Kick-off: spray mist mechanical dinosaur

Our client, a toy brand that sells only online, wants a horned dinosaur for children of three and up. It roams the floor by itself, roars, lights up and breathes mist. It competes on its video, and every return eats the margin of several sales.

What it must do:
- Drive at 0.15 to 0.3 m/s on hard floors and thin rugs, and get itself away from furniture without help.
- Breathe visible mist made from tap water, with nothing hot and at least 8 ml per fill. A parent must be able to refill it without tools.
- Have arms that a child can pose and that stay put, and a tail that moves as it turns.
- Run from ordinary AA cells at 4.5 V, draw no more than 3.8 W while running, and play for 2 hours on a set.

Limits:
- At most 450 mm long with the tail straight, 150 mm wide and 150 mm high; under 500 g with cells.
- A child leans on the back with 100 N. The tail tip and toes are pushed up, the lower jaw down and the horn tips inward, each with 20 N.
- It leaves the factory complete; the customer adds only water. In its carton it must survive parcel drops from 0.8 m.
- Hair in the running gear is the usual complaint with floor toys. It must come out without opening the body.
- EN 71 and IEC 62115 apply. The cells are reached only with a tool, and opening their compartment must leave no loose fastener.

Volume is 200,000 a year. The toy sells at 25 dollars, so the factory cost, with cells and box, must stay below 6 dollars.

We build in a general toy works with a toolroom, plastics, presswork, die casting, sewing, printing and electronics assembly, and the usual regional suppliers of metal, rubber, paper and electrical parts.

## Design

**One motor that finds its own way out**

The toy has to drive, notice a wall and turn away. Two motors with a bumper switch would do it, but they add a motor, a driver and a sensor to a six-dollar toy. I take one motor and a swivelling turret. The motor turns an upright shaft, and a pair of mitre gears takes the drive to an axle inside the turret. While the wheels roll, the toy runs straight and the body trails behind. When a wall stops them, the same shaft swings the turret round until they roll free.

That works only if the tyres can't hold the turret still. A tyre pull F balances a shaft torque of F × 10 mm, the tyre's radius. About the turret's axis the same pull has a lever of only 8.3 mm. So even one gripping tyre loses.

A size 130 motor gives 10,000 rpm. With 20 mm tyres I need about 200 rpm, so I use 30/8 × 36/10 × 36/10 = 48.6 to 1. That gives 206 rpm, or 0.22 m/s. At 0.8 mN m from the motor and 90% per mesh, the shaft has 0.8 × 48.6 × 0.73 = 28 mN m, and the axle 25.

Rolling needs little: 4.1 N of weight × 0.1 × 10 mm = 4 mN m. Swinging the blocked turret needs more. If it carries half the weight, scrubbing both tyres takes 2.05 N × 0.8 × 8.3 mm = 14 mN m, and its thrust face some 2 more. The tyres slip at about 16 mN m on the axle, so they are the overload clutch.

At these loads plain bearings do, so there is no ball bearing. The gears and gearbox are moulded acetal. The turret's cover is nylon, because unlike plastics wear each other less, and it turns on the outside of a spigot of the gearbox case while the shaft runs inside. The turret's cage is held by two screws reached from below. With it off, wheels and axle come out for cleaning while the body stays shut.

Two 52 mm side wheels share a 3 mm steel axle, which turns freely 59 mm behind the turret. Pressed straight on it, they would never come off, and hair would sit in a gap of 0.6 mm. So a square hub is pressed on each end of the axle, and one screw, reached through a hole in the wheel's cap, holds the wheel on its hub. With the wheel off, 2.5 mm of axle lies bare between body and hub, and the hub still covers the steel end. When a child leans on the back with 100 N, 27 mm behind the turret's axis, about 54 N go to the turret and 46 N to the rear. Each side wheel then bends its axle with roughly 25 N × 8.5 mm = 0.21 N m, or 80 MPa. The drive axle sees 28 N × 3.3 mm on a 2 mm section, or 118 MPa. With all 100 N over one axle these become 164 and 214 MPa, still under the 300 or so at which drawn low-carbon steel yields.

**Mist without heat**

Boiling is out on safety, and also on power: 3.8 W over 2.6 kJ/g makes 1.5 mg/s, even with the motor off. A pump and spray nozzle throws drops that wet the floor. I choose a 16 mm piezo mesh disc, driven at about 108 kHz on some 0.3 A.

A tank in the belly would need a pump or a long wick. In the skull, behind the mouth, water falls to a short felt wick that a spring presses on the disc with about 0.6 N. There is room for 10 ml. The disc sits in a soft silicone ring, clamped by the nozzle, which aims 25° down between the jaws.

Water and electronics share the toy, so the tank is welded shut, with both pieces in ABS so that they fuse. The filler neck ends flush with the crown and carries an O-ring, which keeps spilt water out of the head. The crest is the lid: it pulls out with its silicone bung.

**What a child pulls on**

A rigid tail takes every sideways knock at its root. I make four links and a pincer, each free to swing 15° either way, so the tail flicks in the turns and folds in a parcel. All pivots are upright, so a lift at the tip still bends the root: 20 N × 168.5 mm = 3.4 N m. A tail filling the full 450 mm would be 229 mm long and raise that to 4.6 N m, so I stop short.

Each joint is a fork that holds a 3 mm steel pin at both ends. The first fork sees a good 200 N on each lug, and the 4 × 13.6 mm tongue 27 MPa. Polycarbonate yields at about 60, but the tongue's sharp root can double the stress, so it must be rounded. Snap pivots would be cheaper to fit, but a firm pull would open them. Tail, fins and wheel caps are polycarbonate, which is tough as well as clear.

The arms turn on pegs in the shoulders, braked by an O-ring squeezed from 1.5 to 1.25 mm. I estimate 30 mN m of friction. Even 20 g at the claw, 48 mm out, would ask for only 9.

**Shells, cells and wires**

At 200,000 a year, steel moulds pay for every plastic shape. Head and body are each split down the middle, with ABS walls of about 1.6 mm and 1° of draft, and screwed from one side. A blow-moulded body would save the seam, but it couldn't carry screw bosses, speaker posts or lamp seats. The seam also earns its place: it traps the fins, and the body's halves trap the head's collar.

Three AA cells lie side by side under the base, low and mostly between the axles. The door's screw has a plain neck that turns free in the door, so it stays there when undone.

One 42 × 36 mm board carries the controller, sound, mist drive and a lamp. It has five sockets of two to six poles, so no plug fits a wrong one. The 26 AWG leads into the body have enough slack to hold it 90 mm up while they are plugged in, and none crosses a moving joint. The main fuse resets, and the motor has its own.

Assembly goes from the base up:
1. Fit contacts, switch and gearbox to the base, then the turret's cage, with its wheels, from below.
2. Lay in the rear axle; screw on board and feet.
3. Plug in the finished body with its head, and screw it down.
4. Press the hubs on the rear axle, screw on the wheels, glue their caps, and pin on the tail link by link.
5. Add cells, door and crest.

**Check against the memo**

- Size: met. Length is 96.5 + 124.5 + 105 + 63.5 = 390 mm, width over the wheel caps 126 mm, height at the horn tips 128 mm, within 450, 150 and 150.
- Mass: met on the estimate of 420 g with cells, against 500.
- Speed: met at 4.5 V, against 0.15 to 0.3 m/s. It is 0.22 m/s at the motor's rated load; rolling on a hard floor asks for less, so the motor nears 12,000 rpm and 0.26 m/s. It falls as the cells fade, so the low end is to be tested.
- Getting free, hard floors and rugs: to be tested. It relies on about half the weight resting on the turret, and the cage clears the floor by only 3 mm and the pincer's foot by 0.5, so a deep rug will stop it.
- Mist: 10 ml per fill against 8, cold, refilled by hand: met. How well the plume shows is to be tested. About 1 ml lies below the wick's cup and stays behind. Tap water can scale up the mesh, so its life is to be tested and a rinse worked out.
- Power: to be measured. All at once, motor 0.3 A, mist 0.3, sound 0.15 and lamps 0.07 would make 3.7 W before the controller's own draw, which is too thin a margin. So the controller lets mist and roar take turns, and the most is 0.3 + 0.3 + 0.07 = 0.67 A, or 3.0 W, again without the controller. A stalled motor draws more for some seconds, until its fuse opens.
- Two hours: to be tested. With mist and roar on throughout, it would need 1.6 Ah at a drain where alkaline cells fade early, and I would expect one to two hours. Taking turns, each runs for a third of the time: 0.82 − 0.2 − 0.1 = 0.52 A on average, or 1.0 Ah before the controller, at the price of a plume in puffs. A run on one set must still show that the cells give that much.
- Arms that stay put: to be tested, as the friction is an estimate. The tail's joints swing freely, but 0.29 mm of play over the first eye's 13.3 mm lets the pincer's foot sink 2.7 mm, so it will drag. Its lower prong is only 2 mm up and the other joints add their own play, so the play must be cut and the whole pincer raised, and the tail's movement tested.
- 100 N and 20 N loads: axles hold by calculation; the tail tongue, once rounded, shells, turret, gearbox mounts, horns, jaw, toes, tail forks and pincer are to be tested.
- Complete from the factory: met. Parcel drops: to be tested.
- Hair removal: met. The driven wheels come out with two screws, and each side wheel comes off with one, which lays 2.5 mm of its axle bare. The body stays shut.
- Cells behind a tool, no loose screw: met. EN 71 and IEC 62115: to be tested. The mist drive's 75 V peak to peak passes the 24 V allowed inside a toy, so it must be shown harmless even when the toy is broken, or cut. The crest comes off and is small, so the carton and the page that sells the toy warn that it is unsuitable under three.
- Volume: moulding, heading and stamping all suit it.
- Cost: not costed; it must be, with cells and box, against the 6 dollars before release. One motor, no sensors, plain bearings and moulded gears serve it.

Two more points are open until the client answers: the bung's vent lets drops out if the toy lies upside down, which a valve would cure, and the slide switch is the only way to stop it, where the controller could add a timer.

design.py (build123d, millimetres) builds the pieces and their assembly, and ends with product, the parts list, where each made piece names the folder of its shop programs. Its other words: bodies: what moves as one, the first standing still; joins: how the copies of a body hold; joints: a tree, each at 0 in the pose drawn; holds_by: the pair that keeps a setting, or hand, or load; stops: copies that meet at the end of a range; couples: gears, screws, belts and cables; rolls: how it runs on the floor; cables: drawn only; order: each copy with the way it comes from, and how far; show: about six seconds of the product at work; set: formed after fitting; comes_out: pulls right out; along: threaded on before the wire is fixed; planet: wheels on a carrier; yearly: how many are made in a year; spec: the ratings, loads, sizes and flows of such a product; turn: leaves its place by turning; drives: what moves each axis. Part 1 of 3:

FILE: design.py
"""Spray mist mechanical dinosaur: a bump-and-go floor toy with light, sound and an ultrasonic mist nozzle.

The snout points to -x. "Left" is the animal's left, the -y side. Side outlines are (x, z); a facet is three points of its plane.
"""

import math
from functools import cache

from build123d import *


WALL = 1.6
DRAFT = 1
BOSS_DRAFT = 0.6
PLAY = 0.25  # on the diameter of a moulded fit
ENGRAVE = 0.6  # depth of sunken panels and grooves
SIDE = Plane.XZ  # its height runs out of the left side
SEAM_Z = 27  # between base and body

# Head
NOSE = (-93, -2.5, 96), (-76, -19, 93), (-76, -19, 75)
SNOUT_TOP = (-92, -3, 96.5), (-76, -19, 93), (-71, -3, 103)
MUZZLE = (-76, -19, 93), (-76, -19, 75), (-40, -24, 85)
JOWL = (-40, -24, 93), (-40, -24, 75), (-22, -25, 85)
BROW = (-71.5, 0, 105), (-69, -16, 105), (-69, -16, 100)
EYE_FACE = (-70, -17, 102), (-60, -22.3, 93.5), (-42, -24.3, 104)
TEMPLE = (-42, -24, 98), (-22, -25, 98), (-42, -22, 109)
FOREHEAD = (-69, -16, 105), (-46, -22, 109), (-57, -7, 112)
CROWN = (-46, -22, 109), (-30, -22, 109), (-57, -7, 112)
CHEEK = (0, -29, 0), (1, -29, 0), (0, -29, 1)
JAW_PLATE = (0, -21.5, 0), (1, -21.5, 0), (0, -21.5, 1)
JAW_PLATE_EDGE = (-51, -20.6, 50), (-51, -20.6, 70), (-49.5, -21.5, 60)
GULLET = (-40, -21.5, 55), (-22, -21.5, 62), (-22, -12, 55)
NAPE_X = -22
SNOUT = [(-93, 73), (-93, 80), (-95, 87), (-93.5, 96.5), (-71, 103), (-25, 103), (NAPE_X, 99), (NAPE_X, 77.5), (-65.5, 77.5), (-74, 71.5)]
SNOUT_ROOM = [(-91.4, 64), (-91.4, 80), (-93.4, 87), (-92, 95.3), (-70.5, 101.4), (-26, 101.4), (NAPE_X - WALL, 98.4), (NAPE_X - WALL, 79.1), (-51.5, 79.1), (-51.5, 64)]
SKULL = [(-60, 94), (-71, 102), (-71, 105), (-58, 112), (-28.4, 112), (NAPE_X, 99), (NAPE_X, 90), (-55, 90)]
THROAT = [(-51, 84), (-51, 50.5), (-47.5, 50), (-36, 57.5), (NAPE_X, 55), (NAPE_X, 84)]
THROAT_ROOM = [(-56, 86), (-56, 45), (-43, 45), (-41, 56), (-36.3, 59.2), (NAPE_X - WALL, 57), (NAPE_X - WALL, 86)]
CHEEK_PLATE = [(-50, 77), (-47, 85.5), (-43.5, 86), (-41, 92.5), (-37, 95), (NAPE_X - 0.5, 96), (NAPE_X - 0.5, 66), (-34, 60), (-43, 62), (-46.5, 66), (-46, 71)]
LIP = [(-96.5, 76), (-96.5, 78.5), (-81.5, 77), (-76.5, 83), (-69.5, 86), (-65.5, 82), (-56, 83.5), (-47, 97), (NAPE_X - 0.2, 99), (NAPE_X - 0.2, 77.3), (-65.4, 77.3), (-74, 71.2), (-94, 72.8)]
EYE_PLATE = [(-69, 102), (-60, 93.5), (-53.5, 95), (-48, 101.5), (-41, 104), (-46, 108), (-60, 106), (-68, 104.3)]
EYE = [(-64.5, 102.5), (-52, 103), (-56, 99.5), (-61, 99.5)]
EYEBROW = [(-66.8, 103.1), (-62, 105.3), (-47, 105.5), (-51, 103.3)]
TEMPLE_GROOVE, LIP_GROOVE = [(-36, 99), (-34.5, 99), (-35.5, 108.5), (-37, 108.5)], [(-35.8, 95.8), (-34.3, 95.8), (-34.3, 99), (-35.8, 99)]
BANDS, BAND_HALF = [  # the raised strip down the middle of nose and forehead
    [(-93.4, 78), (-95.4, 87), (-93.9, 97), (-70.5, 103.8), (-70.5, 100), (-90, 94), (-90, 78)],
    [(-71.9, 101), (-71.9, 105.4), (-58.2, 112.5), (-55.5, 112.5), (-54, 110), (-58, 108)],
], 4.4
NOSTRIL = [(-88, 90.5), (-80.5, 92), (-82, 89.5), (-85.5, 86.5)]
CHEVRONS = [[(-75, 92), (-68, 94), (-58, 85)], [(-75, 89.5), (-68.5, 91.3), (-61, 84.7)], [(-75, 87), (-69, 88.6), (-64, 84.4)]]
FRONT_TEETH = [[(-91.5, 75), (-87, 75), (-87.5, 67.5), (-91, 67.5)], [(-86, 75), (-76.5, 75), (-79.5, 66), (-83, 66)]]
SIDE_TEETH = [[(-73, 74), (-65, 79), (-65.5, 68.5), (-69.5, 68)], [(-62, 79), (-54, 79), (-55.5, 69.5), (-59.5, 69.5)]]
EAR = [(-52, 106.5), (-34.5, 121), (-21, 121), (-31.5, 106.5)]
EAR_PANEL = [(-45.5, 110), (-33.5, 119.5), (-23.8, 119.5), (-30.7, 110)]
EAR_Y, EAR_INSIDE = 22.3, ((0, -19.6, 106), (1, -19.6, 106), (0, -20, 121))

# Body
CHEST = (-12, 0, 33), (-18, 0, 54), (-7.5, -16, 33)
BREAST = (-7.5, -16, 33), (16, -29, 33), (-13.5, -16, 54)
BELLY = (16, -29, 33), (42, -30, 33), (16, -32, 52)
FLANK = (20, -32, 55), (70, -32, 55), (20, -25, 80)
BACK = (58, -13, 84), (89, -16, 76), (62, -25, 73)
RUMP = (89, -16, 76), (113, -22, 52.5), (84, -30, 62)
STERN = (93, -3, 77), (119, -3, 52), (113, -22, 52.5)
BUTTOCK = (100, -35, 27), (128, -11, 27), (113, -22, 52.5)
NECK_SIDE = (-21, -19, 70), (10, -28, 70), (10, -22, 90)
NECK_UNDER = (-21, -19, 62), (10, -28, 58), (-21, -12, 54)
COWL_FRONT = (-21, -14, 108), (18, -27, 84), (8, -13, 107)
COWL_REAR = (18, -27, 84), (58, -20, 80), (28, -13, 103)
COWL_TOP = (-29, 0, 112), (10, 0, 110.5), (-21, -14, 108)
COWL_SLOPE = (34, -6, 105), (64, -11, 84), (27, -13, 103.5)
HAUNCH_SIDE = (40, -35, 27), (100, -35, 27), (70, -33.5, 62)
FENDER_SIDE = (0, -41, 0), (1, -41, 0), (0, -41, 1)
TRUNK = [(-12, 20), (-12, 33), (-18, 54), (-18, 75), (20, 86), (62, 84.5), (93, 77), (119, 52), (120, 43), (128, 37), (128, 20)]
SPINE = [(NAPE_X + 0.2, 99), (-27.5, 111), (-12, 111.3), (10, 110), (34, 105), (66, 82.5)]
NECK = [*SPINE, (40, 70), (0, 54), (NAPE_X + 0.2, 54)]
COWL = [*SPINE, (62, 80), (18.5, 84), (14.5, 92.5), (2, 93), (NAPE_X + 0.2, 95)]
COWL_PANEL = [(18, 100), (33, 98), (49.5, 85.3), (28.5, 88.3), (24, 90.5), (29.5, 92.5), (24.5, 96), (18, 97)]
NAPE_CHANNEL = [(-29, 108.5), (-21, 107.5), (-16.6, 98.7), (-24, 97.5)]
HAUNCH = [(45, 20), (36.5, 45), (47, 45), (57, 63), (80, 63), (106, 45), (108, 20)]
HAUNCH_BEAD = [(45.6, 25), (40.3, 42.3), (49.5, 42.8), (56, 56)]
FENDER = [(52, 55.5), (57, 63.5), (80.5, 63.5), (107, 44.5), (106, 37.5), (83, 55)]
VENT = [(33, 76.5), (65.5, 72), (49, 49.5), (33, 49.5)]
SLATS = [((34, 74.5), (62, 70)), ((38, 67.5), (57.5, 63.5)), ((38, 59.5), (52.5, 57)), ((38, 52.6), (48.5, 51.8))]
VENT_SLOTS = [((41, 69.8), (57, 67)), ((42, 62.6), (52, 60.8))]
NECK_PANELS = [[(-17, 77), (-3, 77), (-8, 73), (-17, 73)], [(-10, 85), (-0.5, 85.5), (2.5, 79.5), (-10, 79)]]
CHEST_RIBS, CHEST_RIB_Z, CHEST_RIB_PITCH = 8, 34.8, 2.6
BREAST_SLOTS = [((-10, 50), (-2, 50.5)), ((-9, 45.8), (0, 46.3)), ((-8, 41.6), (1.5, 42)), ((-7, 37.3), (3, 37.7))]
BREAST_RIBS = [((6, 41.5), (12.5, 41.5)), ((6.5, 38.3), (13.5, 38.3)), ((7, 35), (14.5, 35))]
SHOULDER = (18, 63)
DOME = [(18.5, 20), (17.5, 29), (11, 38)]  # radius and height: its root, and the ends of its arc
DOME_Y, DOME_GROOVES = DOME[-1][1], 15
YOKE = [(-9, 60), (-10, 70), (2, 79.5), (18, 82), (18, 60)]
DOME_COLLAR, COLLAR_SPAN = (47, 39, 20, 28), (-8, 26, 60, 90)  # the blend round the dome's top and front: diameters and heights; and its reach in x and z
SHOULDER_PLATE, SHOULDER_GROOVE = [(-8, 66), (-7, 72.5), (-3, 77.5), (3, 80), (7, 75), (3, 66)], ((1.4, 77.2), (-2.8, 70))
PLAN = [(-14, 0), (-9.5, -16), (14.5, -31), (42, -32), (43, -35), (100, -35), (128, -11)]  # the left half of the seam, (x, y)

# Lower jaw: x runs from the chin to the root, z the way the teeth point
JAW_AT, JAW_ANGLE = (-64.5, 0, 40), 54
JAW = [(-2, 0), (0, -16), (27, -17)]
JAW_DEPTH, JAW_RIM = 5, 2.8
JAW_TEETH = [(3.5, 8), (15, 8), (23.5, 5)]  # place and height
JAW_RAIL = [(3, 5.2), (20.5, 7.3)]  # along each lower edge: place and depth
JAW_LUG = (22.2, 26.7, -7.6, -1.5)  # x and z

# Crest: the lid of the filler
CREST = [(-51, 112.2), (-42.5, 122.5), (-32, 122.5), (-35.3, 112.2)]
CREST_PANEL = [(-46, 114), (-40.5, 120.8), (-34, 120.8), (-36.3, 114)]
CREST_HALF = 2.2
FILLER_X, FILLER_D, FILLER_TOP, BUNG_LENGTH, STEM_D, STEM_HEAD_D = -41, 6, 112, 4.4, 3.2, 5.2
BUNG_D, BEAD_D, BEAD_Z = 5.7, 6.4, 1.6  # only the thin bead grips, so the stem's head draws the bung with some 4 N
NECK_D, FILLER_RING, FILLER_RING_Z = FILLER_D + 2.4, (8, 1.5), 110.2  # this O-ring keeps what is spilt out of the head

# Horns: layers on a plane that swings out toward the tip
HORN_BACK = (-41, -27.8, 70), (-41, -27.8, 120), (9, -53.5, 70)
HORN_LAYERS = [  # outline and thickness
    ([(-41, 70), (-39.5, 68), (-32.5, 72.5), (-26, 79), (-21, 86), (-12, 96), (-3, 106), (5, 116), (11.5, 123), (11.5, 126), (10, 127.5), (7.5, 127), (1.5, 118), (-5, 110), (-12, 102), (-17, 97), (-25, 88), (-29, 82), (-35, 76)], 3),
    ([(-32.5, 84), (-30.5, 92), (-26.5, 95), (-19, 105.5), (-17, 106.5), (-14.5, 103.5), (-16, 95.5), (-24, 86), (-30, 78)], 3.4),
    ([(-28, 93), (-28, 96.5), (-23, 105.5), (-21.5, 106), (-18, 103.5), (-25, 92)], 2.4),
    ([(-17, 96), (-15.5, 104), (-12.5, 107), (-10.5, 107.5), (-7.5, 112.5), (-3.5, 113.5), (-2, 111), (-9.5, 99.5)], 3.7),
    ([(-25, 81.5), (-22, 88), (-10.5, 99), (-7, 99), (-4, 97), (-7, 93)], 2.2),
]
HORN_RIDGES = [[(-36.5, 72.2), (-33, 74.7), (-27.5, 81), (-23, 87.5), (-15.5, 96), (-12.5, 98)], [(-3.5, 108), (3.5, 117), (9.5, 125.5)], [(-28.5, 85), (-26, 89.5), (-21, 98), (-17.5, 102.5)]]
HORN_WINDOW = [(-14.5, 98.5), (-12, 103), (-9.8, 102.5), (-12, 99)]
HORN_ROOT, HORN_ROOT_ANGLE, HORN_ROOT_SIZE, HORN_ROOT_HEIGHT = (-37, 79.5), 50, (10, 6), 7.5
TENON, TENON_W, TENON_END, HORN_RIB_ANGLE, HORN_RIB_TIP = (-5, 13.5), 4.3, 24.5, 43, (60, 50.2, 2.3)  # the tip's place, height and width

# Arms: heights are from the middle plane
ARM_BACK = DOME_Y + 0.3
ARM_PLATES = [  # outline, height, bevel
    ([(4, 67), (14, 75.5), (34, 67.5), (40, 56), (39, 52), (27, 52.5), (13, 59), (7.5, 62)], 47.5, 1.8),
    ([(-6, 63), (11.5, 58.5), (13, 50.5), (10, 47), (-4.5, 47.5), (-9, 52)], 48, 0.9),
    ([(8, 57.5), (16, 57.5), (16, 51), (8, 50)], 45.5, 0.6),
    ([(-13.5, 57.5), (-7.5, 69.5), (-3.5, 66.5), (-2.5, 62), (-9, 53)], 48.5, 0.8),
    ([(-8.5, 56.5), (-15, 60.5), (-22.5, 59), (-30, 61.5), (-30.5, 64), (-26.5, 72), (-16, 74), (-7, 68.5)], 43.5, 1.5),
    ([(-27.5, 61.5), (-25.5, 69), (-17, 71), (-7.5, 65.5), (-11, 58.5), (-17, 62.5), (-22.5, 60)], 48, 1.8),
]
ARM_CHANNELS = [[(7, 58.3), (15, 56.4), (15, 52.6), (8, 52)], [(-13.5, 62), (-11, 66), (-6.5, 65), (-9.8, 58.5)]]  # they join the plates' hollows
ARM_PANEL = [(9, 66.5), (15, 71.5), (30, 65.5), (13, 62.5)]
CLAW_GROOVES = [[(-27, 73), (-23, 67.5), (-25.5, 59)], [(-15.5, 75), (-17.3, 69), (-20.5, 58.5)]]
ELBOW, ELBOW_D, ELBOW_TOP_D, ELBOW_HEIGHT, ELBOW_SLOT = (19, 57.5), 21, 15.5, 54, (9, 2.4, -17)
WRIST, WRIST_D, WRIST_TOP_D, WRIST_HEIGHT, WRIST_RING = (-6, 57), 13, 10, 52, (7.6, 5.6)
ARM_RANGE, ARM_RIBS, ARM_RIB_W = (-44, 14), (90, 160, 340), 1.3  # the claw meets the foot, or the horn
PEG_D, PEG_END, PEG_FLATS, KEEPER_D, KEEPER_T = 5.4, DOME_Y - WALL - 1.25, 4.2, 14, 2
FRICTION_RING = (10, 1.5)  # bore and cord; it is greased, and squeezed by a sixth

# Back fins, in pairs: x runs along the spine, z stands on it
FIN_ROOT_Y, FIN_SPLAY, FIN_THICK, FIN_RIM = 10.5, 37, 3.6, 2.6
FINS = {  # where the pair's bar lies on the spine, the slope there, and one fin laid flat
    "front": ((22, 107.5), 12, [(-13, 0), (0.5, 18.5), (4, 19.5), (10, 18.5), (10, 0)]),
    "middle": ((75, 81.9), 13.5, [(-13, 0), (-4.5, 17.5), (-2, 18.5), (5.5, 17), (9, 0)]),
    "rear": ((109.2, 61.8), 44, [(-8, 0), (3, 15), (5, 16), (9, 15), (13, 0)]),
}
FIN_BAR, FIN_BAR_DEPTH, FIN_FLANGE = 12, 3.6, (3, 4)  # length and half width of the flanges under the shell
SPINE_STRIP, STRIP_HALF = [(-22, 111.1), *SPINE[2:4], (17, 108.5)], 1.5  # it runs forward from the front pair, in the seam of the neck

# Feet: x runs from the middle claw's tip to the ankle
FOOT_AT, FOOT_ANGLE, SOLE_Z = (-63.3, -46, 0), 24, 11.5
CLAW = [(0, 0.3, 9.3, 0.9), (3, 1.6, 14.5, 2.6), (9, 5.5, 21.5, 5), (18, 12, 27, 7.5)]  # x at the sole, x and z of the ridge, half width
KNUCKLE = (27, 24, 23.5, 7.5)
CLAW_TIP_Z, TOE_TOP, TOE_END, TOE_RIB_PITCH = 8.5, 22.5, 44, 2.4
SIDE_TOE_AT, SIDE_TOE_SCALE, SIDE_TOE_ANGLE = (9.5, 15.5), 0.8, 5
ANKLE = [(SOLE_Z, 40, 50, 19.5), (21, 41, 49.7, 19), (30.5, 43, 49.4, 8)]  # z, front, back, half width
CUFF = [(SOLE_Z, 40.5, 59, 10), (28, 41, 57, 9), (34, 48, 54, 4)]
BRIDGE = [(SOLE_Z, -31.5, -10, 14), (22.5, -31, -10, 12), (32, -19, -10, 10)]
BRIDGE_PANEL, BRIDGE_NOTCH_Z = [(-28, 0), (-26.5, -7), (-21.5, -7), (-20, 0)], 18
FEET_SCREWS, TONGUE_T, TONGUE_HALF = [(x, y) for x in (-25.8, -17.3) for y in (-6, 6)], 2.4, 11

# Side wheels: z runs outward from the inner rim
AXLE_X, WHEEL_D, WHEEL_W, WHEEL_Y, TREAD, TREAD_BLOCKS = 74, 52, 12.5, 36.5, 0.8, 10
CAP_LOBES, CAP_TURN, CAP_RIBS, CAP_HUB_D, CAP_HEIGHT, CAP_CLAW_HEIGHT = 6, 10, 12, 21, 9.5, 14
CAP_PEG_R, CAP_PEG_D, AXLE_D, REAR_AXLE = 21, 2.4, 3, 92
HUB_FLOAT = 0.6  # between body and wheel, with the hub pressed home on the axle's end
HUB_HALF, HUB_SPAN, SLEEVE_D = 3.2, (1, 16.4), 12  # the square hub that a wheel is screwed to, its ends in the wheel's heights, and the wheel's sleeve round it

# Tail: each piece's origin is under its front pivot
TAIL_X, TAIL_MID, TAIL_SWING, TAIL_OVERHANG, LINK_END_DRAFT = 124.5, 18, 15, 3.5, 4
LINKS = [  # pitch, half width, top at the front and at the back, bottom, diameter of the side boss
    (31, 10, 36.5, 32, 3.5, 14),
    (28, 9, 31.5, 27.5, 3, 13),
    (25.5, 8, 28, 25.5, 3, 11.5),
    (20.5, 7, 26, 26, 6, 11),
]
TAIL_POSE = [11, 13, 14, 14, 14]  # each joint's swing to the left
LINK_RIDGES = {0: (8, 25), 1: (7.5, 27), 3: (13.5, 23.2)}  # the raised strip on a link's top, from and to
LINK_NOTCHES = [(20, 11, 3.5), (18.5, 11, 3.5), (17.5, 11, 3.5), (15.5, 6, 0.8)]  # in the lower edges: middle, length, height
# Every joint is a fork that holds a steel pin at both ends. 20 N at the pincer's tip are 3.4 N m at the root: 205 N on each lug, 27 MPa in the tongue.
FORK_Z, FORK_GAP, FORK_R, FORK_DEPTH = 7, (9.4, 23.4), 4.6, 4.5  # underside, the gap between the lugs, their radius, and the room ahead of the pin
TAIL_PIN_D, TAIL_PIN_LENGTH = 3, 18.6
TAIL_PIN = [(0, -0.9), (2, -0.9), (2.3, -0.6), (2.3, 0), (TAIL_PIN_D / 2, 0), (TAIL_PIN_D / 2, TAIL_PIN_LENGTH - 0.5), (TAIL_PIN_D / 2 - 0.4, TAIL_PIN_LENGTH), (0, TAIL_PIN_LENGTH)]
EYE_D, EYE_Z, TONGUE_W = 7.8, (FORK_GAP[0] + 0.2, FORK_GAP[1] - 0.2), 4
TAIL_KEY = (5.5, TAIL_MID + 0.6)  # the first eye's nose fits under a rib of the base one way up only: its reach, and the rib's underside
PINCER_HUB, PINCER_RING_D, PINCER_HOLE_D, PINCER_HALF = (21, TAIL_MID), 25, 10.5, 5
PRONGS = [  # a third number is a corner's radius
    [(6.5, 33.5), (13.5, 42.5, 20), (23.5, 46.5), (27.5, 46.5), (34, 41.8, 12), (50, 42.5), (62.6, 35.3), (62.6, 33.8), (56, 32.5), (48.5, 35.5), (36, 33), (33, 27.5), (36.4, 24, 8), (36.4, 17), (24, 22), (15, 27.5), (13.5, 32.5)],
    [(30, 17), (35, 18.5), (46, 19.5), (54.5, 24), (63.5, 26.5), (63.5, 23.5), (49, 11.5), (37.5, 10.5, 14), (29, 3.5, 8), (9.5, 2), (12.5, 8), (16, 11), (27, 11)],
]
PRONG_RIBS = [  # line, width, height
    ([(9.5, 34.8), (14.6, 41.2, 19), (23, 44.7)], 1.6, 2.2),
    ([(22.8, 44.9), (27, 45), (33.6, 40.3, 12), (49.6, 41), (58.5, 35)], 2.4, 3.6),
    ([(26, 28), (30.3, 33.3), (47.5, 37), (57, 34)], 1.4, 2.4),
    ([(12, 3.8), (28.4, 5, 8), (37, 12, 14), (48.4, 13), (61.5, 23.8)], 2.4, 3.6),
    ([(30, 13.5), (45, 16), (56, 23.2)], 1.4, 2.4),
]
PRONG_SLOTS = [((19.6, 31.6), (22.5, 39.7)), ((24.4, 30.6), (27, 38.2))]
PINCER_FOOT = (19, 2.5)

# Thread-forming screws
SCREW_D, SHORT, MEDIUM, LONG, LONGEST = 2.3, 6, 8, 12, 16
PILOT_D, CLEAR_D, BOSS_D, WELL_D, SEAT = 1.85, 2.6, 4.8, 5.1, 1.5
HEAD_SCREWS, HEAD_JOINT = [(-81, 86), (-57, 92), (-28, 62)], 4  # (x, z), and how far left of the seam boss and well meet
BODY_SCREWS, BODY_JOINT = [(3, 101), (-6, 44), (46, 86), (88, 66), (119, 34)], 6
BASE_SCREWS, BASE_SEAT_Z, LUG_TOP = [(2.8, -19.5), (102, -23)], 17.4, 35.4  # the front pair breaks through the skirt
PRESS = 0.04  # a shaft is this much larger than its bore; the crests of a knurl stand 0.1 over the shaft's diameter

# Base
FLOOR_Z, BASE_LEAN, FLARE_LEAN = 9, 8, 18
SKIRT_GROOVES, SKIRT_GROOVE_X, SKIRT_GROOVE_PITCH = 5, 19.3, 5.2
TAIL_POCKET = (118.5, 7)  # front and half width

# Turret but for its skirt
TURRET_X, CAGE_D, TURRET_WELL_D, FLANGE_D, CAGE_Z, FLANGE_Z, FLANGE_GAP, THIN = 15, 37.2, 38.8, 40.6, 3, 21.4, 1, 1.4
CAGE_FLOOR, THRUST_Z = 1.2, 23.3  # the toy's weight bears on the turret at this height
# The shaft's torque is the tyres' pull on a lever of their radius. That is longer than DRIVE_Y, so not even one tyre alone can hold the blocked turret.
DRIVE_D, DRIVE_HUB_D, DRIVE_W, DRIVE_Y, BEARING_Y, TYRE_STRETCH = 20, 16, 4, 8.3, 11.6, 0.6
RIM_RIDGE = (0.8, 1.4)  # height and width of the ridge that keeps a tyre on
DRIVE_AXLE, DRIVE_HUB_END = 2 * BEARING_Y + 3, BEARING_Y - THIN / 2 - 0.15
SHAFT_D, BARREL_D, RUN, JOURNAL_D = 2, 3, 0.12, 6  # both shafts are thicker between their hubs, which stop on the shoulders
RUN_D = SHAFT_D + RUN
CAGE_SCREW_X, CAGE_SCREW_Z = 11, DRIVE_D / 2

# Gears: 30 / 8 x 36 / 10 x 36 / 10 x 12 / 12 = 48.6, so 10,000 rpm give 206 rpm and 0.22 m/s
MODULE, SHIFT, BACKLASH = 0.5, 0.3, 0.05
MOTOR_TEETH, CROWN_TEETH, PINION_TEETH, WHEEL_TEETH = 8, 30, 10, 36
MITRE_MODULE, MITRE_TEETH, MITRE_FACE, MITRE_BACK = 0.8, 12, 2.8, 6.8  # a mitre gear's heights count from the point where the shafts cross
MITRE_TOE = MITRE_MODULE * MITRE_TEETH / 2 - MITRE_FACE * math.sqrt(0.5) + 0.45
CENTRES, TRAIN_ANGLE = MODULE * (PINION_TEETH + WHEEL_TEETH) / 2, 58
IDLER_AT = (TURRET_X + CENTRES * math.cos(math.radians(TRAIN_ANGLE)), CENTRES * math.sin(math.radians(TRAIN_ANGLE)))
CROWN_AT = (2 * IDLER_AT[0] - TURRET_X, 0)
OUTPUT_Z, IDLER_Z, CROWN_Z = 27.1, 26.9, 29.9  # undersides
SHAFT_Z, SPIGOT_Z = DRIVE_D / 2 + MITRE_TOE, DRIVE_D / 2 + MITRE_BACK + 0.15  # lower ends of the output shaft and of its bearing
GEAR_W, PINION_W, GEAR_HUB_D, GEAR_TOP = 2.4, 3.2, 4.2, 36.2
MOTOR_PINION_W, MOTOR_HUB = 4.5, (4.8, 3)  # only the hub is pressed on; the teeth end flush with the shaft: diameter and length
CASE = [(4.6, -5), (10, -10.3), (66.7, -10.3), (66.7, 10.3), (34, 10.3), (27, 20.2), (15, 20.2), (4.6, 6)]
CASE_Z, MOTOR_Z, MOTOR_X, PIN_Z, PIN_LENGTH = 24, 37, 41.5, 24.4, 16
CASE_EARS, CASE_SCREW, EAR_T = [(44, -14.5), (44, 14.5), (62, -14.5), (62, 14.5)], (0.9, 0), 3
EAR_ROOT, CASE_SPIGOTS = 12, (CASE_SCREW, CASE_EARS[1])  # two screws' spigots locate the cover
MOTOR_W, MOTOR_FLATS, MOTOR_LENGTH, MOTOR_SHAFT, MOTOR_NOSE, MOTOR_TAIL = 20, 15, 25, 9.5, (6, 1.6), (10, 2)  # size 130

# Battery bay for three AA (IEC LR6) cells
CELL_D, CELL_LENGTH, CELL_PITCH, CELL_Z = 14.3, 50.3, 14.8, 14.8
CONTACT_T, CONTACT_W, TANG_W, SPRING_D, SPRING_WIRE, SPRING_FITTED, SPRING_FREE = 0.4, 11, 3.4, 5, 0.5, 5, 8
TANG_LENGTH, TANG_BEND, TANG_BEND_R, SOLDER_EYE_D = 3.4, 60, 0.4, 1.2
GUIDE_W, GUIDE_GROOVE, GUIDE_LIP, GUIDE_OVERLAP = 2.5, 0.55, 0.7, 1  # a guide's lip stands less high over its contact than the pip of an IEC LR6 cell
BAY_X, BAY_HALF, BAY_RIM_Z, BAY_TOP = 39, 22.6, 7.2, 22.4
BAY_END = BAY_X + 2 * CONTACT_T + CELL_LENGTH + SPRING_FITTED
DOOR_SCREW, DOOR_TAB_Y, DOOR_TAB_W, DOOR_TAB = (101.6, 0), 16, 7, 3.5
DOOR_SCREW_LENGTH, DOOR_SCREW_NECK, DOOR_LIP = 10, (1.6, 3), 1.6  # the screw's plain neck turns in a hole narrower than its thread: diameter and length

# Electrics
SWITCH_AT, SWITCH_Z, SWITCH_HOLES, SWITCH_TRAVEL = (111, -4), 16.8, 19, 3
SWITCH_SIZE, SWITCH_PITCH, SWITCH_TAGS = (7, 14, 6.5), 4, 3
BOARD_AT, BOARD_SIZE, BOARD_T, BOARD_HOLES = (93, 0, 33), (42, 36), 1.6, [(-13, -14), (15, 14)]
SOCKETS = {  # JST PH, no two of a size: poles, and place on the board
    "supply": (2, 14.5, -13.5, 0), "motor": (3, -17.6, -5.5, 90), "right": (4, 3.5, 13.9, 0), "head": (5, -17.6, 8, 90), "left": (6, -1.5, -13.5, 0),
}
PAIRS = {  # each pair of wires: its socket, and the poles of the red and the black one
    "supply": ("supply", 1, 2), "motor": ("motor", 1, 3), "speaker": ("right", 1, 2), "right wheel": ("right", 3, 4), "disc": ("head", 5, 4), "mouth": ("head", 1, 2),
    "front fins": ("left", 1, 2), "middle fins": ("left", 3, 4), "left wheel": ("left", 5, 6),
}
SOCKET_W, SOCKET_HEIGHT, SOCKET_PITCH = 4.5, 8, 2
SPEAKER_AT, SPEAKER_D, SPEAKER_Y, SPEAKER_POSTS = (50, 58), 27, 23, (65, 185, 300)
WHEEL_LAMP, WHEEL_LAMP_Y, MOUTH_LAMP_X, PALATE_Z, LAMP_D = (AXLE_X, 39), 31, -66, 79.5, 3
LIT_FINS, FIN_LAMP_Y, FIN_LAMP_DEPTH = ("front", "middle"), -2.2, 9.4  # the rear pair stands over the lamp on the board
WIRE_D = 0.9  # 26 AWG
WIRE_FORKS = [(AXLE_X + dx, -21, 30.5) for dx in (-4.5, 4.5)]  # they carry the plus lead over the rear axle

# Mist unit: heights run along the nozzle, from its tip
NOZZLE_AT, NOZZLE_DIP, NOZZLE_D = (-50, 0, 71), 25, 11
NOZZLE = Plane(NOZZLE_AT, x_dir=(0, 1, 0), z_dir=(-math.cos(math.radians(NOZZLE_DIP)), 0, -math.sin(math.radians(NOZZLE_DIP))))
CLAMP_BACK, DISC_FACE, SEAL_SEAT = -6.2, -9.2, -11.5
DISC_D, DISC_T, SEAL_D, SEAL_LIP, CLAMP_SCREW_R = 16, 0.7, 19, 1.9, 12.8
NOZZLE_FACE = 2 * DISC_FACE - DISC_T - SEAL_SEAT  # the disc floats midway between seat and nozzle
WICK_D, WICK_LENGTH, WICK_SPRING = 7, 5.5, (6.4, 0.35, 4, 7)  # the spring's diameter, wire, fitted and free length: it presses with 0.6 N
WICK_SEAT = DISC_FACE - DISC_T - WICK_LENGTH - WICK_SPRING[2]
LEAD_ANGLE, LEAD_R = 50, 7.4  # the disc's leads leave downward and to the right
WELD_RIDGE = 0.35  # the energy director's height
DISC_RIM = 2  # the seal grips only so much of the disc
TANK_Z, TANK_TOP, TANK_BACK, TANK_HALF = 66.2, 98, -27.5, 16.6
COLLAR_Z, COLLAR_HALF, COLLAR_FLANGE = (72, 88), 8, 2.5  # the head's collar in the neck


def inset(outline, by):
    """The outline moved inward, its corners mitred; by may give each side its own distance."""
    sides = list(zip(outline, [*outline[1:], outline[0]]))
    turn = math.copysign(1, sum(a[0] * b[1] - b[0] * a[1] for a, b in sides))
    normals = [Vector(a[1] - b[1], b[0] - a[0]).normalized() * turn for a, b in sides]
    steps = by if isinstance(by, list) else [by] * len(sides)
    corners = []
    for k, (x, y) in enumerate(outline):
        m, n, a, b = normals[k - 1], normals[k], steps[k - 1], steps[k]
        sine = m.cross(n).Z
        corners.append((x + (a * n.Y - b * m.Y) / sine, y + (b * m.X - a * n.X) / sine) if abs(sine) > 1e-6 else (x + a * m.X, y + a * m.Y))
    return corners


def lean(height, angle=DRAFT):
    return abs(height) * math.tan(math.radians(angle))


def oblong(x0, x1, y0, y1):
    return [(x0, y0), (x1, y0), (x1, y1), (x0, y1)]


def both_sides(half):
    """A whole outline from its half on one side of y = 0."""
    return [*half, *((x, -y) for x, y in reversed(half) if y)]


def stroke(path, width):
    """The outline of a band along a line of points."""
    points = [Vector(p) for p in path]
    normals = [Vector(a.Y - b.Y, b.X - a.X).normalized() for a, b in zip(points, points[1:])]
    across = [(m + n) * (width / 2 / (1 + m.dot(n))) for m, n in zip([normals[0], *normals], [*normals, normals[-1]])]
    edge = [p + w for p, w in zip(points, across)] + [p - w for p, w in zip(points, across)][::-1]
    return [(p.X, p.Y) for p in edge]


def ring(outline, height, plane=Plane.XY):
    return [plane.from_local_coords((u, v, height)) for u, v in outline]


def skinned(*rings):
    """A flat-faced solid through rings of corners."""
    faces = [rings[0], rings[-1]]
    for low, high in zip(rings, rings[1:]):
        faces += [(low[k - 1], low[k], high[k], high[k - 1]) for k in range(len(low))]
    return Solid(Shell([Face(Wire.make_polygon(corners)) for corners in faces]))


def prism(outline, start, end, plane=Plane.XY, draft=DRAFT):
    """The outline extruded from one height to another, narrowing by the draft."""
    return skinned(ring(outline, start, plane), ring(inset(outline, lean(end - start, draft)), end, plane))


def pin(at, d, start, end, plane=Plane.XY, draft=BOSS_DRAFT):
    """A round boss or hole of diameter d at its start, narrowing by the draft."""
    seat = Plane(plane.from_local_coords((*at, start)), x_dir=plane.x_dir, z_dir=plane.z_dir * math.copysign(1, end - start))
    if not draft:
        return Solid.make_cylinder(d / 2, abs(end - start), seat)
    return Solid.make_cone(d / 2, d / 2 - lean(end - start, draft), abs(end - start), seat)


def cone(at, d0, d1, start, end, plane=Plane.XY):
    return pin(at, d0, start, end, plane, math.degrees(math.atan((d0 - d1) / 2 / abs(end - start))))


def rib(outline, start=-1, end=45):
    """A rib inside a left half: it thickens toward the wall."""
    return prism(outline, start, end, SIDE, -BOSS_DRAFT)


def cut(*tools):
    add(list(tools), mode=Mode.SUBTRACT)


def facet(corners, out=0):
    """The plane of a facet of the left side, moved outward."""
    a, b, c = map(Vector, corners)
    normal = (b - a).cross(c - a).normalized()
    return Plane(a, z_dir=normal * -math.copysign(1, normal.Y)).offset(out)


def onto(corners, outline, out=0):
    """A side outline carried across onto a facet."""
    plane = facet(corners, out)
    return [Vector(x, (plane.origin - Vector(x, 0, z)).dot(plane.z_dir) / plane.z_dir.Y, z) for x, z in outline]


def trimmed(solid, facets, out=0):
    for corners in facets:
        solid = solid.split(facet(corners, out), keep=Keep.BOTTOM)
    return solid


def block(outline, *facets, out=0):
    """A mass of the left side: its side outline, drafted from the middle plane and closed by facets."""
    return trimmed(prism(outline, 0, 45, SIDE), facets, out)


def room(outline, *facets, wall=WALL, out=-WALL):
    """The hollow inside such a mass."""
    return trimmed(prism(inset(outline, wall), -0.5, 45, SIDE), facets, out)


def panel(corners, outline, height, bevel=0.3, on=0, root=0.6):
    """A bevelled plate that stands on a facet; with a negative height, the recess to cut from it."""
    foot = inset(outline, -bevel * min(root / abs(height), 0.6))
    return skinned(onto(corners, foot, on - math.copysign(root, height)), onto(corners, inset(outline, bevel), on + height))


def groove(corners, line, width, depth):
    """A round-ended groove in a facet, drafted for the side draw."""
    a, b = onto(corners, line)
    rims = []
    for wide, down in ((width + 0.6, -0.6), (width - 0.5, depth)):
        with BuildSketch(Plane((a + b) / 2 + Vector(0, down, 0), x_dir=b - a, z_dir=facet(corners).z_dir)) as rim:
            SlotCenterToCenter((b - a).length - width, wide)
        rims.append(rim.sketch.wire())
    return Solid.make_loft(rims, ruled=True)


def rounded(outline):
    """A face from corners (x, y), or (x, y, radius) where they are round."""
    with BuildSketch() as flat:
        Polygon(*(corner[:2] for corner in outline), align=None)
        for x, y, *radius in outline:
            if any(radius):
                fillet(flat.vertices().sort_by_distance((x, y))[0], *radius)
    return flat.sketch


def slab(outline, start, end, bevel, plane=SIDE):
    """A drafted plate with a bevel round its top."""
    shoulder = end - math.copysign(bevel, end - start)
    return skinned(ring(outline, start, plane), ring(inset(outline, lean(shoulder - start)), shoulder, plane), ring(inset(outline, bevel + lean(end - start)), end, plane))


def mound(rows, wall=0):
    """A mass through oblongs (z, front, back, half width); with a wall, the hollow under it."""
    drop = [1 if wall else 0, *[wall / 2] * (len(rows) - 2), wall]
    return skinned(*(ring(oblong(x0 + wall, x1 - wall, wall - half, half - wall), z - down) for (z, x0, x1, half), down in zip(rows, drop)))


def turned(profile, plane=Plane.XY):
    """A profile of (radius, height) revolved about the plane's normal."""
    return Solid.revolve(Face(Wire.make_polygon([plane.from_local_coords((r, 0, h)) for r, h in profile])), 360, Axis(plane.origin, plane.z_dir))


def polar(radius, angle, centre=(0, 0)):
    return centre[0] + radius * math.cos(math.radians(angle)), centre[1] + radius * math.sin(math.radians(angle))


def ray(centre, angle, start, end, width):
    """The outline of a bar that points away from a centre."""
    return stroke([polar(start, angle, centre), polar(end, angle, centre)], width)


def round_about(shape, count, axis=Axis.Z):
    return [shape.rotate(axis, 360 * k / count) for k in range(count)]


def with_mirror(shape):
    return [shape, shape.mirror(Plane.XZ)]


@cache
def head_skin():
    """The outside of the head's left half, and the hollow in it."""
    snout, skull = (NOSE, SNOUT_TOP, MUZZLE, JOWL, TEMPLE), (BROW, TEMPLE, FOREHEAD, CROWN, MUZZLE)
    with BuildPart() as skin:
        add([block(SNOUT, *snout), trimmed(block(SKULL, *skull), [EYE_FACE], -0.7), block(THROAT, JAW_PLATE, JAW_PLATE_EDGE, GULLET)])
        add([block(LIP, NOSE, MUZZLE, JOWL, out=1.2), block(EYE_PLATE, EYE_FACE)])
        add(skinned(onto(CHEEK, inset(CHEEK_PLATE, -0.2), -16), onto(CHEEK, CHEEK_PLATE, -3), onto(CHEEK, inset(CHEEK_PLATE, 1.5))))
        add([panel(EYE_FACE, EYEBROW, 1, 0.5, root=1.2), *(panel(MUZZLE, stroke(line, 1.3), 0.6, 0.25) for line in CHEVRONS)])
        add([slab(outline, 0, BAND_HALF, 0.6) for outline in BANDS])
        add(prism(EAR, EAR_Y - 3, EAR_Y, SIDE, 5).split(facet(EAR_INSIDE)))
        cut(panel(NOSE, NOSTRIL, -ENGRAVE), panel(EYE_FACE, EYE, -1), prism(EAR_PANEL, EAR_Y + 1, EAR_Y - ENGRAVE, SIDE, 5))
        cut(panel(TEMPLE, TEMPLE_GROOVE, -0.4, 0.2), panel(JOWL, LIP_GROOVE, -0.4, 0.2, on=1.2))
    with BuildPart() as hollow:
        add([room(SNOUT_ROOM, *snout, wall=0), trimmed(room(SKULL, *skull), [EYE_FACE], -0.7 - WALL)])
        add([room(THROAT_ROOM, JAW_PLATE, GULLET, wall=0), room(inset(CHEEK_PLATE, 0.4), CHEEK)])
    return skin.part, hollow.part


def dome(wall=0):
    """The shoulder's dome; with a wall, the hollow under it."""
    (root, base), (r0, h0), (r1, h1) = [(r - wall, h - wall * (k == 2)) for k, (r, h) in enumerate(DOME)]
    with BuildPart() as shape:
        with BuildSketch(Plane.XY):
            with BuildLine():
                Polyline((r1, -h1), (0, -h1), (0, wall - base), (root, wall - base), (r0, -h0))
                RadiusArc((r0, -h0), (r1, -h1), 13 - wall)
            make_face()
        revolve(axis=Axis.Y)
    return shape.part.moved(Pos(SHOULDER[0], 0, SHOULDER[1]))


@cache
def body_skin():
    """The outside of the body's left half, and the hollow in it."""
    trunk, neck = (CHEST, BREAST, BELLY, FLANK, BACK, RUMP, STERN, BUTTOCK), (NECK_SIDE, NECK_UNDER)
    cowl, haunch = (COWL_FRONT, COWL_REAR, COWL_TOP, COWL_SLOPE), (HAUNCH_SIDE, BUTTOCK, RUMP)
    with BuildPart() as ribbed_dome:
        add(dome())
        flute = skinned(*(ring(ray(SHOULDER, 90, r, 21, 1.2), h, SIDE) for r, h in ((16.9, 29.5), (14.8, 34.2), (11.6, 37.2), (11.5, 39))))
        cut(*round_about(flute, DOME_GROOVES, Axis((SHOULDER[0], 0, SHOULDER[1]), (0, 1, 0))))
    with BuildPart() as skin:
        add(block(TRUNK, *trunk).cut(panel(FLANK, VENT, -1.5, 0.6, root=0.5)))
        add(trimmed(block(NECK, *neck), cowl, -1.5).cut(*(panel(NECK_SIDE, outline, -ENGRAVE) for outline in NECK_PANELS)))
        cut(*(groove(BREAST, line, 2.6, ENGRAVE) for line in BREAST_SLOTS))
        add([block(COWL, *cowl), block(HAUNCH, *haunch), block(YOKE, NECK_SIDE, FLANK, out=1.4)])
        add(skinned(onto(FENDER_SIDE, inset(FENDER, -0.3), -25), onto(FENDER_SIDE, FENDER, -9), onto(FENDER_SIDE, inset(FENDER, 0.2), -0.7), onto(FENDER_SIDE, inset(FENDER, 0.9))))
        add([belt(), panel(HAUNCH_SIDE, stroke(HAUNCH_BEAD, 1.4), 0.5)])
        add([cone(SHOULDER, *DOME_COLLAR, SIDE) & prism(oblong(*COLLAR_SPAN), 0, 45, SIDE), slab(SHOULDER_PLATE, DOME_COLLAR[2], DOME_COLLAR[3] + 0.8, 1)])
        cut(prism(stroke(SHOULDER_GROOVE, 1.2), DOME_COLLAR[3] + 1, DOME_COLLAR[3] + 0.3, SIDE, 15))
        add([panel(FLANK, stroke(line, 2.6), 1.8, 0.7, on=-1.5) for line in SLATS] + [panel(BREAST, stroke(line, 2.2), 0.9, 0.6) for line in BREAST_RIBS])
        for k in range(CHEST_RIBS):
            z = CHEST_RIB_Z + k * CHEST_RIB_PITCH
            rib = [(0.6, -1.6), (-1.3, -0.3), (-1.3, 0.3), (0.6, 1.6)]
            add(skinned(*([(chest_x(y, z + dz) + dx, y, z + dz) for dx, dz in rib] for y in (0, CHEST[2][1] + 0.5))))
        add(ribbed_dome.part)
        cut(panel(COWL_REAR, COWL_PANEL, -1, 0.5), panel(COWL_FRONT, NAPE_CHANNEL, -ENGRAVE))
    with BuildPart() as hollow:
        add([room(TRUNK, *trunk), trimmed(room(NECK, *neck), cowl, -1.2 - WALL), room(COWL, *cowl, out=-WALL - 0.4)])
        cut(panel(FLANK, inset(VENT, -WALL), -1.5 - WALL, 0.6, root=6))
        add([room(HAUNCH, *haunch), prism(inset(FENDER, 1.1), -0.5, -FENDER_SIDE[0][1] - WALL, SIDE, BOSS_DRAFT), dome(WALL)])
        wide, narrow, low, high = DOME_COLLAR
        add([cone(SHOULDER, wide - 4, narrow - 2.6, low - 1, high - WALL, SIDE) & prism(inset(oblong(*COLLAR_SPAN), WALL), 0, 45, SIDE), prism(inset(SHOULDER_PLATE, WALL), low - 3, high - 1.2, SIDE)])
    return skin.part, hollow.part


def chest_x(y, z):
    plane = facet(CHEST)
    return (plane.origin - Vector(0, y, z)).dot(plane.z_dir) / plane.z_dir.X


def belt():
    """The band round the foot of the chest, which follows the base."""
    whole = both_sides([*PLAN[:3], (PLAN[3][0] + 5, PLAN[3][1])])
    return skinned(ring(whole, SEAM_Z - 7), ring(whole, SEAM_Z + 4.5), ring(inset(whole, 1.5), SEAM_Z + 6.5)).split(SIDE)


def screw_bosses(places, joint):
    """The left half's tubes for the screws that close a shell, to be taken out of its hollow."""
    return [pin(at, BOSS_D, joint, 45, SIDE, -BOSS_DRAFT).cut(pin(at, PILOT_D, joint, joint + 22, SIDE, 0.5)) for at in places]


def screw_wells(places, joint):
    """The right half's wells for them, drawn on the left: what stays out of the hollow, what passes the seam, and the bores."""
    outside = WELL_D + 2.4
    tubes = [pin(at, outside, -joint - 1, 45, SIDE, -BOSS_DRAFT) for at in places]
    bores = [turned([(0, -joint - 1), (BOSS_D / 2 + 0.3, -joint - 1), ((BOSS_D + PLAY) / 2, -joint - 0.6), ((BOSS_D + PLAY) / 2, -joint), (CLEAR_D / 2, -joint), (CLEAR_D / 2, SEAT - joint), (WELL_D / 2, SEAT - joint), (WELL_D / 2 + lean(50, BOSS_DRAFT), 50), (0, 50)], SIDE.shift_origin((x, 0, z))) for x, z in places]
    return tubes, [tube.split(SIDE, keep=Keep.BOTTOM) for tube in tubes], bores


def in_side_view(place, outline):
    """An outline (x, z) of a placed piece, in the product's side view."""
    return [(p.X, p.Z) for p in ((place * Pos(x, 0, z)).position for x, z in outline)]


def jaw_place():
    return Pos(JAW_AT) * Rot(0, -JAW_ANGLE, 0)


def head_half(right):
    """Either half of the head, drawn on the left."""
    skin, hollow = head_skin()
    wells, ends, bores = screw_wells(HEAD_SCREWS, HEAD_JOINT)
    lug = in_side_view(jaw_place(), inset(oblong(*JAW_LUG), -PLAY / 2))
    throat = [(p.X, p.Z) for p in (NOZZLE.from_local_coords((0, v, -1.8)) for v in (-9.6, 14))]
    with BuildPart() as inside:
        add(hollow)
        cut(rib(stroke([(SNOUT[0][0] - 3, PALATE_Z), (throat[0][0] + 0.6, PALATE_Z)], 1.2)), rib(stroke(throat, 1.2)))
        cut(rib(inset(lug, -1.1), 0.2 - JAW[-1][1]).cut(prism(lug, 0, 25, SIDE, 0)), rib(inset(ray(HORN_ROOT, HORN_RIB_ANGLE, *TENON, TENON_W), -1.2), TENON_END - 1.2))
        cut(*(pin(at, 3, TANK_HALF + 0.1, 45, SIDE, -BOSS_DRAFT) for at in ((-42, TANK_TOP - 3), (-32, TANK_TOP - 3))))
        cut(rib(oblong(FILLER_X - 6.8, FILLER_X + 6.8, FILLER_RING_Z - 1.8, FILLER_TOP)))
        cut(*(wells if right else screw_bosses(HEAD_SCREWS, HEAD_JOINT)))
        if right:  # the throat's well is joined to the corner
            x, z = HEAD_SCREWS[-1]
            cut(rib(oblong(x - 2.8, x + 8, z - 8, z + 2.8)))
    with BuildPart() as head:
        add(skin)
        add(prism(oblong(NAPE_X - 1, NAPE_X + 3, *COLLAR_Z), 0, COLLAR_HALF, SIDE))
        add(prism(oblong(NAPE_X + 2.1, NAPE_X + 3.9, COLLAR_Z[0] - COLLAR_FLANGE, COLLAR_Z[1] + COLLAR_FLANGE), 0, COLLAR_HALF + COLLAR_FLANGE, SIDE))
        cut(inside.part, prism(oblong(NAPE_X - 3, NAPE_X + 5, COLLAR_Z[0] + WALL, COLLAR_Z[1] - WALL), -1, COLLAR_HALF - WALL, SIDE))
        add([skinned(onto(face, inset(tooth, 0.2), -WALL - 0.7), onto(face, tooth, -0.7), onto(face, inset(tooth, 0.8), 0.3)) for face, teeth in ((NOSE, FRONT_TEETH), (MUZZLE, SIDE_TEETH)) for tooth in teeth])
        cut(pin((0, 0), NOZZLE_D + PLAY + 0.1, 0, -4, NOZZLE, 0), pin((MOUTH_LAMP_X, 0), LAMP_D + PLAY, PALATE_Z - 2, PALATE_Z + 2, draft=0))
        cut(pin((FILLER_X, 0), NECK_D + 0.1 + PLAY, FILLER_TOP - 5, FILLER_TOP + 2, draft=0))
        cut(pin((FILLER_X, 0), NECK_D + 1.6 * FILLER_RING[1], FILLER_RING_Z - 0.9, FILLER_RING_Z + 0.9, draft=0))  # it squeezes the O-ring by a fifth
        cut(rib(inset(ray(HORN_ROOT, HORN_RIB_ANGLE, *TENON, TENON_W), -PLAY / 2), TENON_END - 0.2))
        if right:
            add(ends)
            cut(*bores)
    return head.part


def make_left_head():
    return head_half(False)


def make_right_head():
    return head_half(True).mirror(Plane.XZ)

def body_half(right):
    """Either half of the body, drawn on the left."""
    skin, hollow = body_skin()
    wells, ends, bores = screw_wells(BODY_SCREWS, BODY_JOINT)
    reach = FIN_BAR / 2 + FIN_FLANGE[0]
    with BuildPart() as inside:
        add(hollow)
        cut(*(rib(in_side_view(fin_seat(which), oblong(side * 2.5, side * (reach + 1), -FIN_BAR_DEPTH - 1.4, -FIN_BAR_DEPTH - 0.2))) for which in FINS for side in (-1, 1)))
        cut(*(rib(in_side_view(fin_seat(which), oblong(side * (reach - 2), side * (reach - 0.9), -FIN_BAR_DEPTH - 1, 0))) for which in FINS for side in (-1, 1)))
        for x, y in BASE_SCREWS:
            cut(prism([(x - 3, y - 12), (x + 4, y - 12), (x + 3.9, y - 4.5), (x + 2.6, y + 1.2), (x + 1.2, y + 2.6), (x - 1.2, y + 2.6), (x - 2.6, y + 1.2)], SEAM_Z - 8, LUG_TOP, draft=0) & rib(oblong(x - 5, x + 5, 0, LUG_TOP - 0.5)))
        cut(pin(WHEEL_LAMP, LAMP_D + 2.6, WHEEL_LAMP_Y, 45, SIDE))
        cut(*(wells if right else screw_bosses(BODY_SCREWS, BODY_JOINT)))
        if right:
            r = SPEAKER_D / 2
            seat = [(r + PLAY, SPEAKER_Y - 2.5), (r + 1.3, SPEAKER_Y - 2.5), (r + 1.5, 40), (r - 1.2, 40), (r - 1, SPEAKER_Y), (r + PLAY / 2, SPEAKER_Y)]
            cut(*(turned(seat, SIDE.shift_origin((SPEAKER_AT[0], 0, SPEAKER_AT[1]))) & rib(ray(SPEAKER_AT, angle, 5, 20, 4)) for angle in SPEAKER_POSTS))
        else:
            cut(*(fin_lamp_cradle(which) for which in LIT_FINS))
    with BuildPart() as body:
        add(skin)
        cut(inside.part)
        split(bisect_by=Plane.XY.offset(SEAM_Z))
        for which in FINS:
            cut(prism(in_side_view(fin_seat(which), oblong(-FIN_BAR / 2 - 0.25, FIN_BAR / 2 + 0.25, -FIN_BAR_DEPTH - 0.1, 6)), -1, FIN_ROOT_Y + 0.8, SIDE, BOSS_DRAFT))
            cut(prism(in_side_view(fin_seat(which), oblong(-reach - 0.2, reach + 0.2, -FIN_BAR_DEPTH - 0.1, -2.05)), -1, FIN_FLANGE[1] + 0.2, SIDE, BOSS_DRAFT))
        cut(spine_strip(PLAY / 2))
        cut(prism(oblong(NAPE_X - 1, NAPE_X + 3, COLLAR_Z[0] - 0.1, COLLAR_Z[1] + 0.1), -1, COLLAR_HALF + 0.1, SIDE, BOSS_DRAFT))
        cut(pin(SHOULDER, PEG_D + PLAY, DOME_Y - 3, DOME_Y + 1, SIDE, 0))
        cut(*(skinned(onto(FLANK, stroke(line, 1.4), -3.6), onto(FLANK, stroke(line, 1.7), 0)) for line in VENT_SLOTS))
        cut(pin(WHEEL_LAMP, LAMP_D + PLAY, WHEEL_LAMP_Y - 1, WHEEL_Y, SIDE, 0), pin((AXLE_X, WHEEL_D / 2), AXLE_D + PLAY, 28, WHEEL_Y, SIDE, 0))
        cut(*lug_holes())
        if right:
            add(ends)
            cut(*bores)
    return body.part


def fin_lamp_cradle(which):
    """A rib of the left half with a notch for the lamp under a pair of fins."""
    r, low = (LAMP_D + PLAY) / 2, -FIN_LAMP_DEPTH
    notch = [pin((0, FIN_LAMP_Y), 2 * r, low, low + 3, draft=0), prism([(-r, FIN_LAMP_Y), (r, FIN_LAMP_Y), (r + 0.2, 1), (-r - 0.2, 1)], low, low + 3, draft=0)]
    return rib(in_side_view(fin_seat(which), oblong(-3.2, 3.2, low + 1.05, low + 2.25)), 0.2).cut(*(fin_seat(which) * one for one in notch))


def lug_holes():
    """The pilots for the base's screws; the rear lug is cored out, and has a recess for its spigot."""
    x, y = BASE_SCREWS[1]
    pilots = [pin(at, PILOT_D, SEAM_Z - 1, LUG_TOP - 1.4, draft=0) for at in BASE_SCREWS]
    return [*pilots, cone((x, y), 4.4, 3.4, SEAM_Z - 0.1, SEAM_Z + 0.9), prism(oblong(x - 1.4, x + 1.4, y - 6.4, y - 3.2), SEAM_Z - 1, LUG_TOP - 2.4)]


def make_left_body():
    return body_half(False)


def make_right_body():
    return body_half(True).mirror(Plane.XZ)


def make_arm_keeper():
    with BuildPart() as keeper:
        with BuildSketch():
            Circle(KEEPER_D / 2)
            Circle(CLEAR_D / 2, mode=Mode.SUBTRACT)
        extrude(amount=KEEPER_T)
        with BuildSketch(Plane.XY.offset(KEEPER_T)):  # the friction ring's seat
            Circle(FRICTION_RING[0] / 2)
        extrude(amount=1)
        with BuildSketch(Plane.XY.offset(KEEPER_T)):  # it turns with the peg's flats, so the screw can't work loose
            Circle((PEG_D + PLAY) / 2)
            Rectangle(PEG_FLATS + PLAY, KEEPER_D, mode=Mode.INTERSECT)
        extrude(amount=1, mode=Mode.SUBTRACT)
    return keeper.part


def base_outline(z, wall=0):
    """The base's plan at a height. Behind the feet its front stands upright."""
    leans = [BOSS_DRAFT if wall else -BOSS_DRAFT, BASE_LEAN, BASE_LEAN, FLARE_LEAN, BASE_LEAN, BASE_LEAN]
    return inset(both_sides(PLAN), [wall + (SEAM_Z - z) * math.tan(math.radians(angle)) for angle in (*leans, BASE_LEAN, *reversed(leans))])


def post(at, start, top, depth=None):
    """A screw boss that stands on the base."""
    return pin(at, BOSS_D, top, start, draft=-BOSS_DRAFT).cut(pin(at, PILOT_D, top, top - (depth or top - start - 0.5), draft=0.5))


def board_holes():
    return [(BOARD_AT[0] + x, BOARD_AT[1] + y) for x, y in BOARD_HOLES]


def switch_holes():
    return [(SWITCH_AT[0], SWITCH_AT[1] + side * SWITCH_HOLES / 2) for side in (-1, 1)]


def contact_places():
    """Each contact's place: the plus end, the two links and the minus end."""
    front = lambda y: Location(Plane((BAY_X, y, CELL_Z), x_dir=(0, 1, 0), z_dir=(1, 0, 0)))
    rear = lambda y: Location(Plane((BAY_END, y, CELL_Z), x_dir=(0, -1, 0), z_dir=(-1, 0, 0)))
    return front(-CELL_PITCH), rear(-CELL_PITCH / 2), front(CELL_PITCH / 2), rear(CELL_PITCH)


def contact_guides(width):
    """Two hooked ribs from the bay's roof to the cells' axis, whose grooves hold a contact's edges to the wall."""
    edge, lip, face = (width + PLAY) / 2, width / 2 - GUIDE_OVERLAP, GUIDE_GROOVE + GUIDE_LIP
    hook = [(edge, -0.5), (edge + GUIDE_W, -0.5), (edge + GUIDE_W, face), (lip, face), (lip, GUIDE_GROOVE), (edge, GUIDE_GROOVE)]
    guide = prism(hook, CELL_Z - BAY_TOP - 0.5, 0, SIDE, BOSS_DRAFT)
    return [guide, guide.mirror(Plane.YZ)]


def tongue():
    """The shelf that carries the feet, and three ribs that brace it through the front wall to the turret's well."""
    tip = FEET_SCREWS[0][0] - 3
    parts = [slab(oblong(tip, PLAN[0][0] + 5.5, -TONGUE_HALF, TONGUE_HALF), FLOOR_Z + TONGUE_T, FLOOR_Z, 0.4, Plane.XY)]
    for y, top in ((1.4 - TONGUE_HALF, 18), (0, 20.5), (TONGUE_HALF - 1.4, 18)):
        well = TURRET_X - math.sqrt((TURRET_WELL_D / 2 + 1) ** 2 - y**2)
        parts.append(prism(oblong(tip + 1.5, well, y - 1, y + 1), FLOOR_Z + 1, top, draft=BOSS_DRAFT))
    return parts


def tail_pocket(reach=5):
    """The gap of the base's fork."""
    return prism(oblong(-TAIL_POCKET[1], TAIL_POCKET[1], *FORK_GAP), TAIL_POCKET[0], PLAN[-1][0] + reach, Plane.YZ, -BOSS_DRAFT)
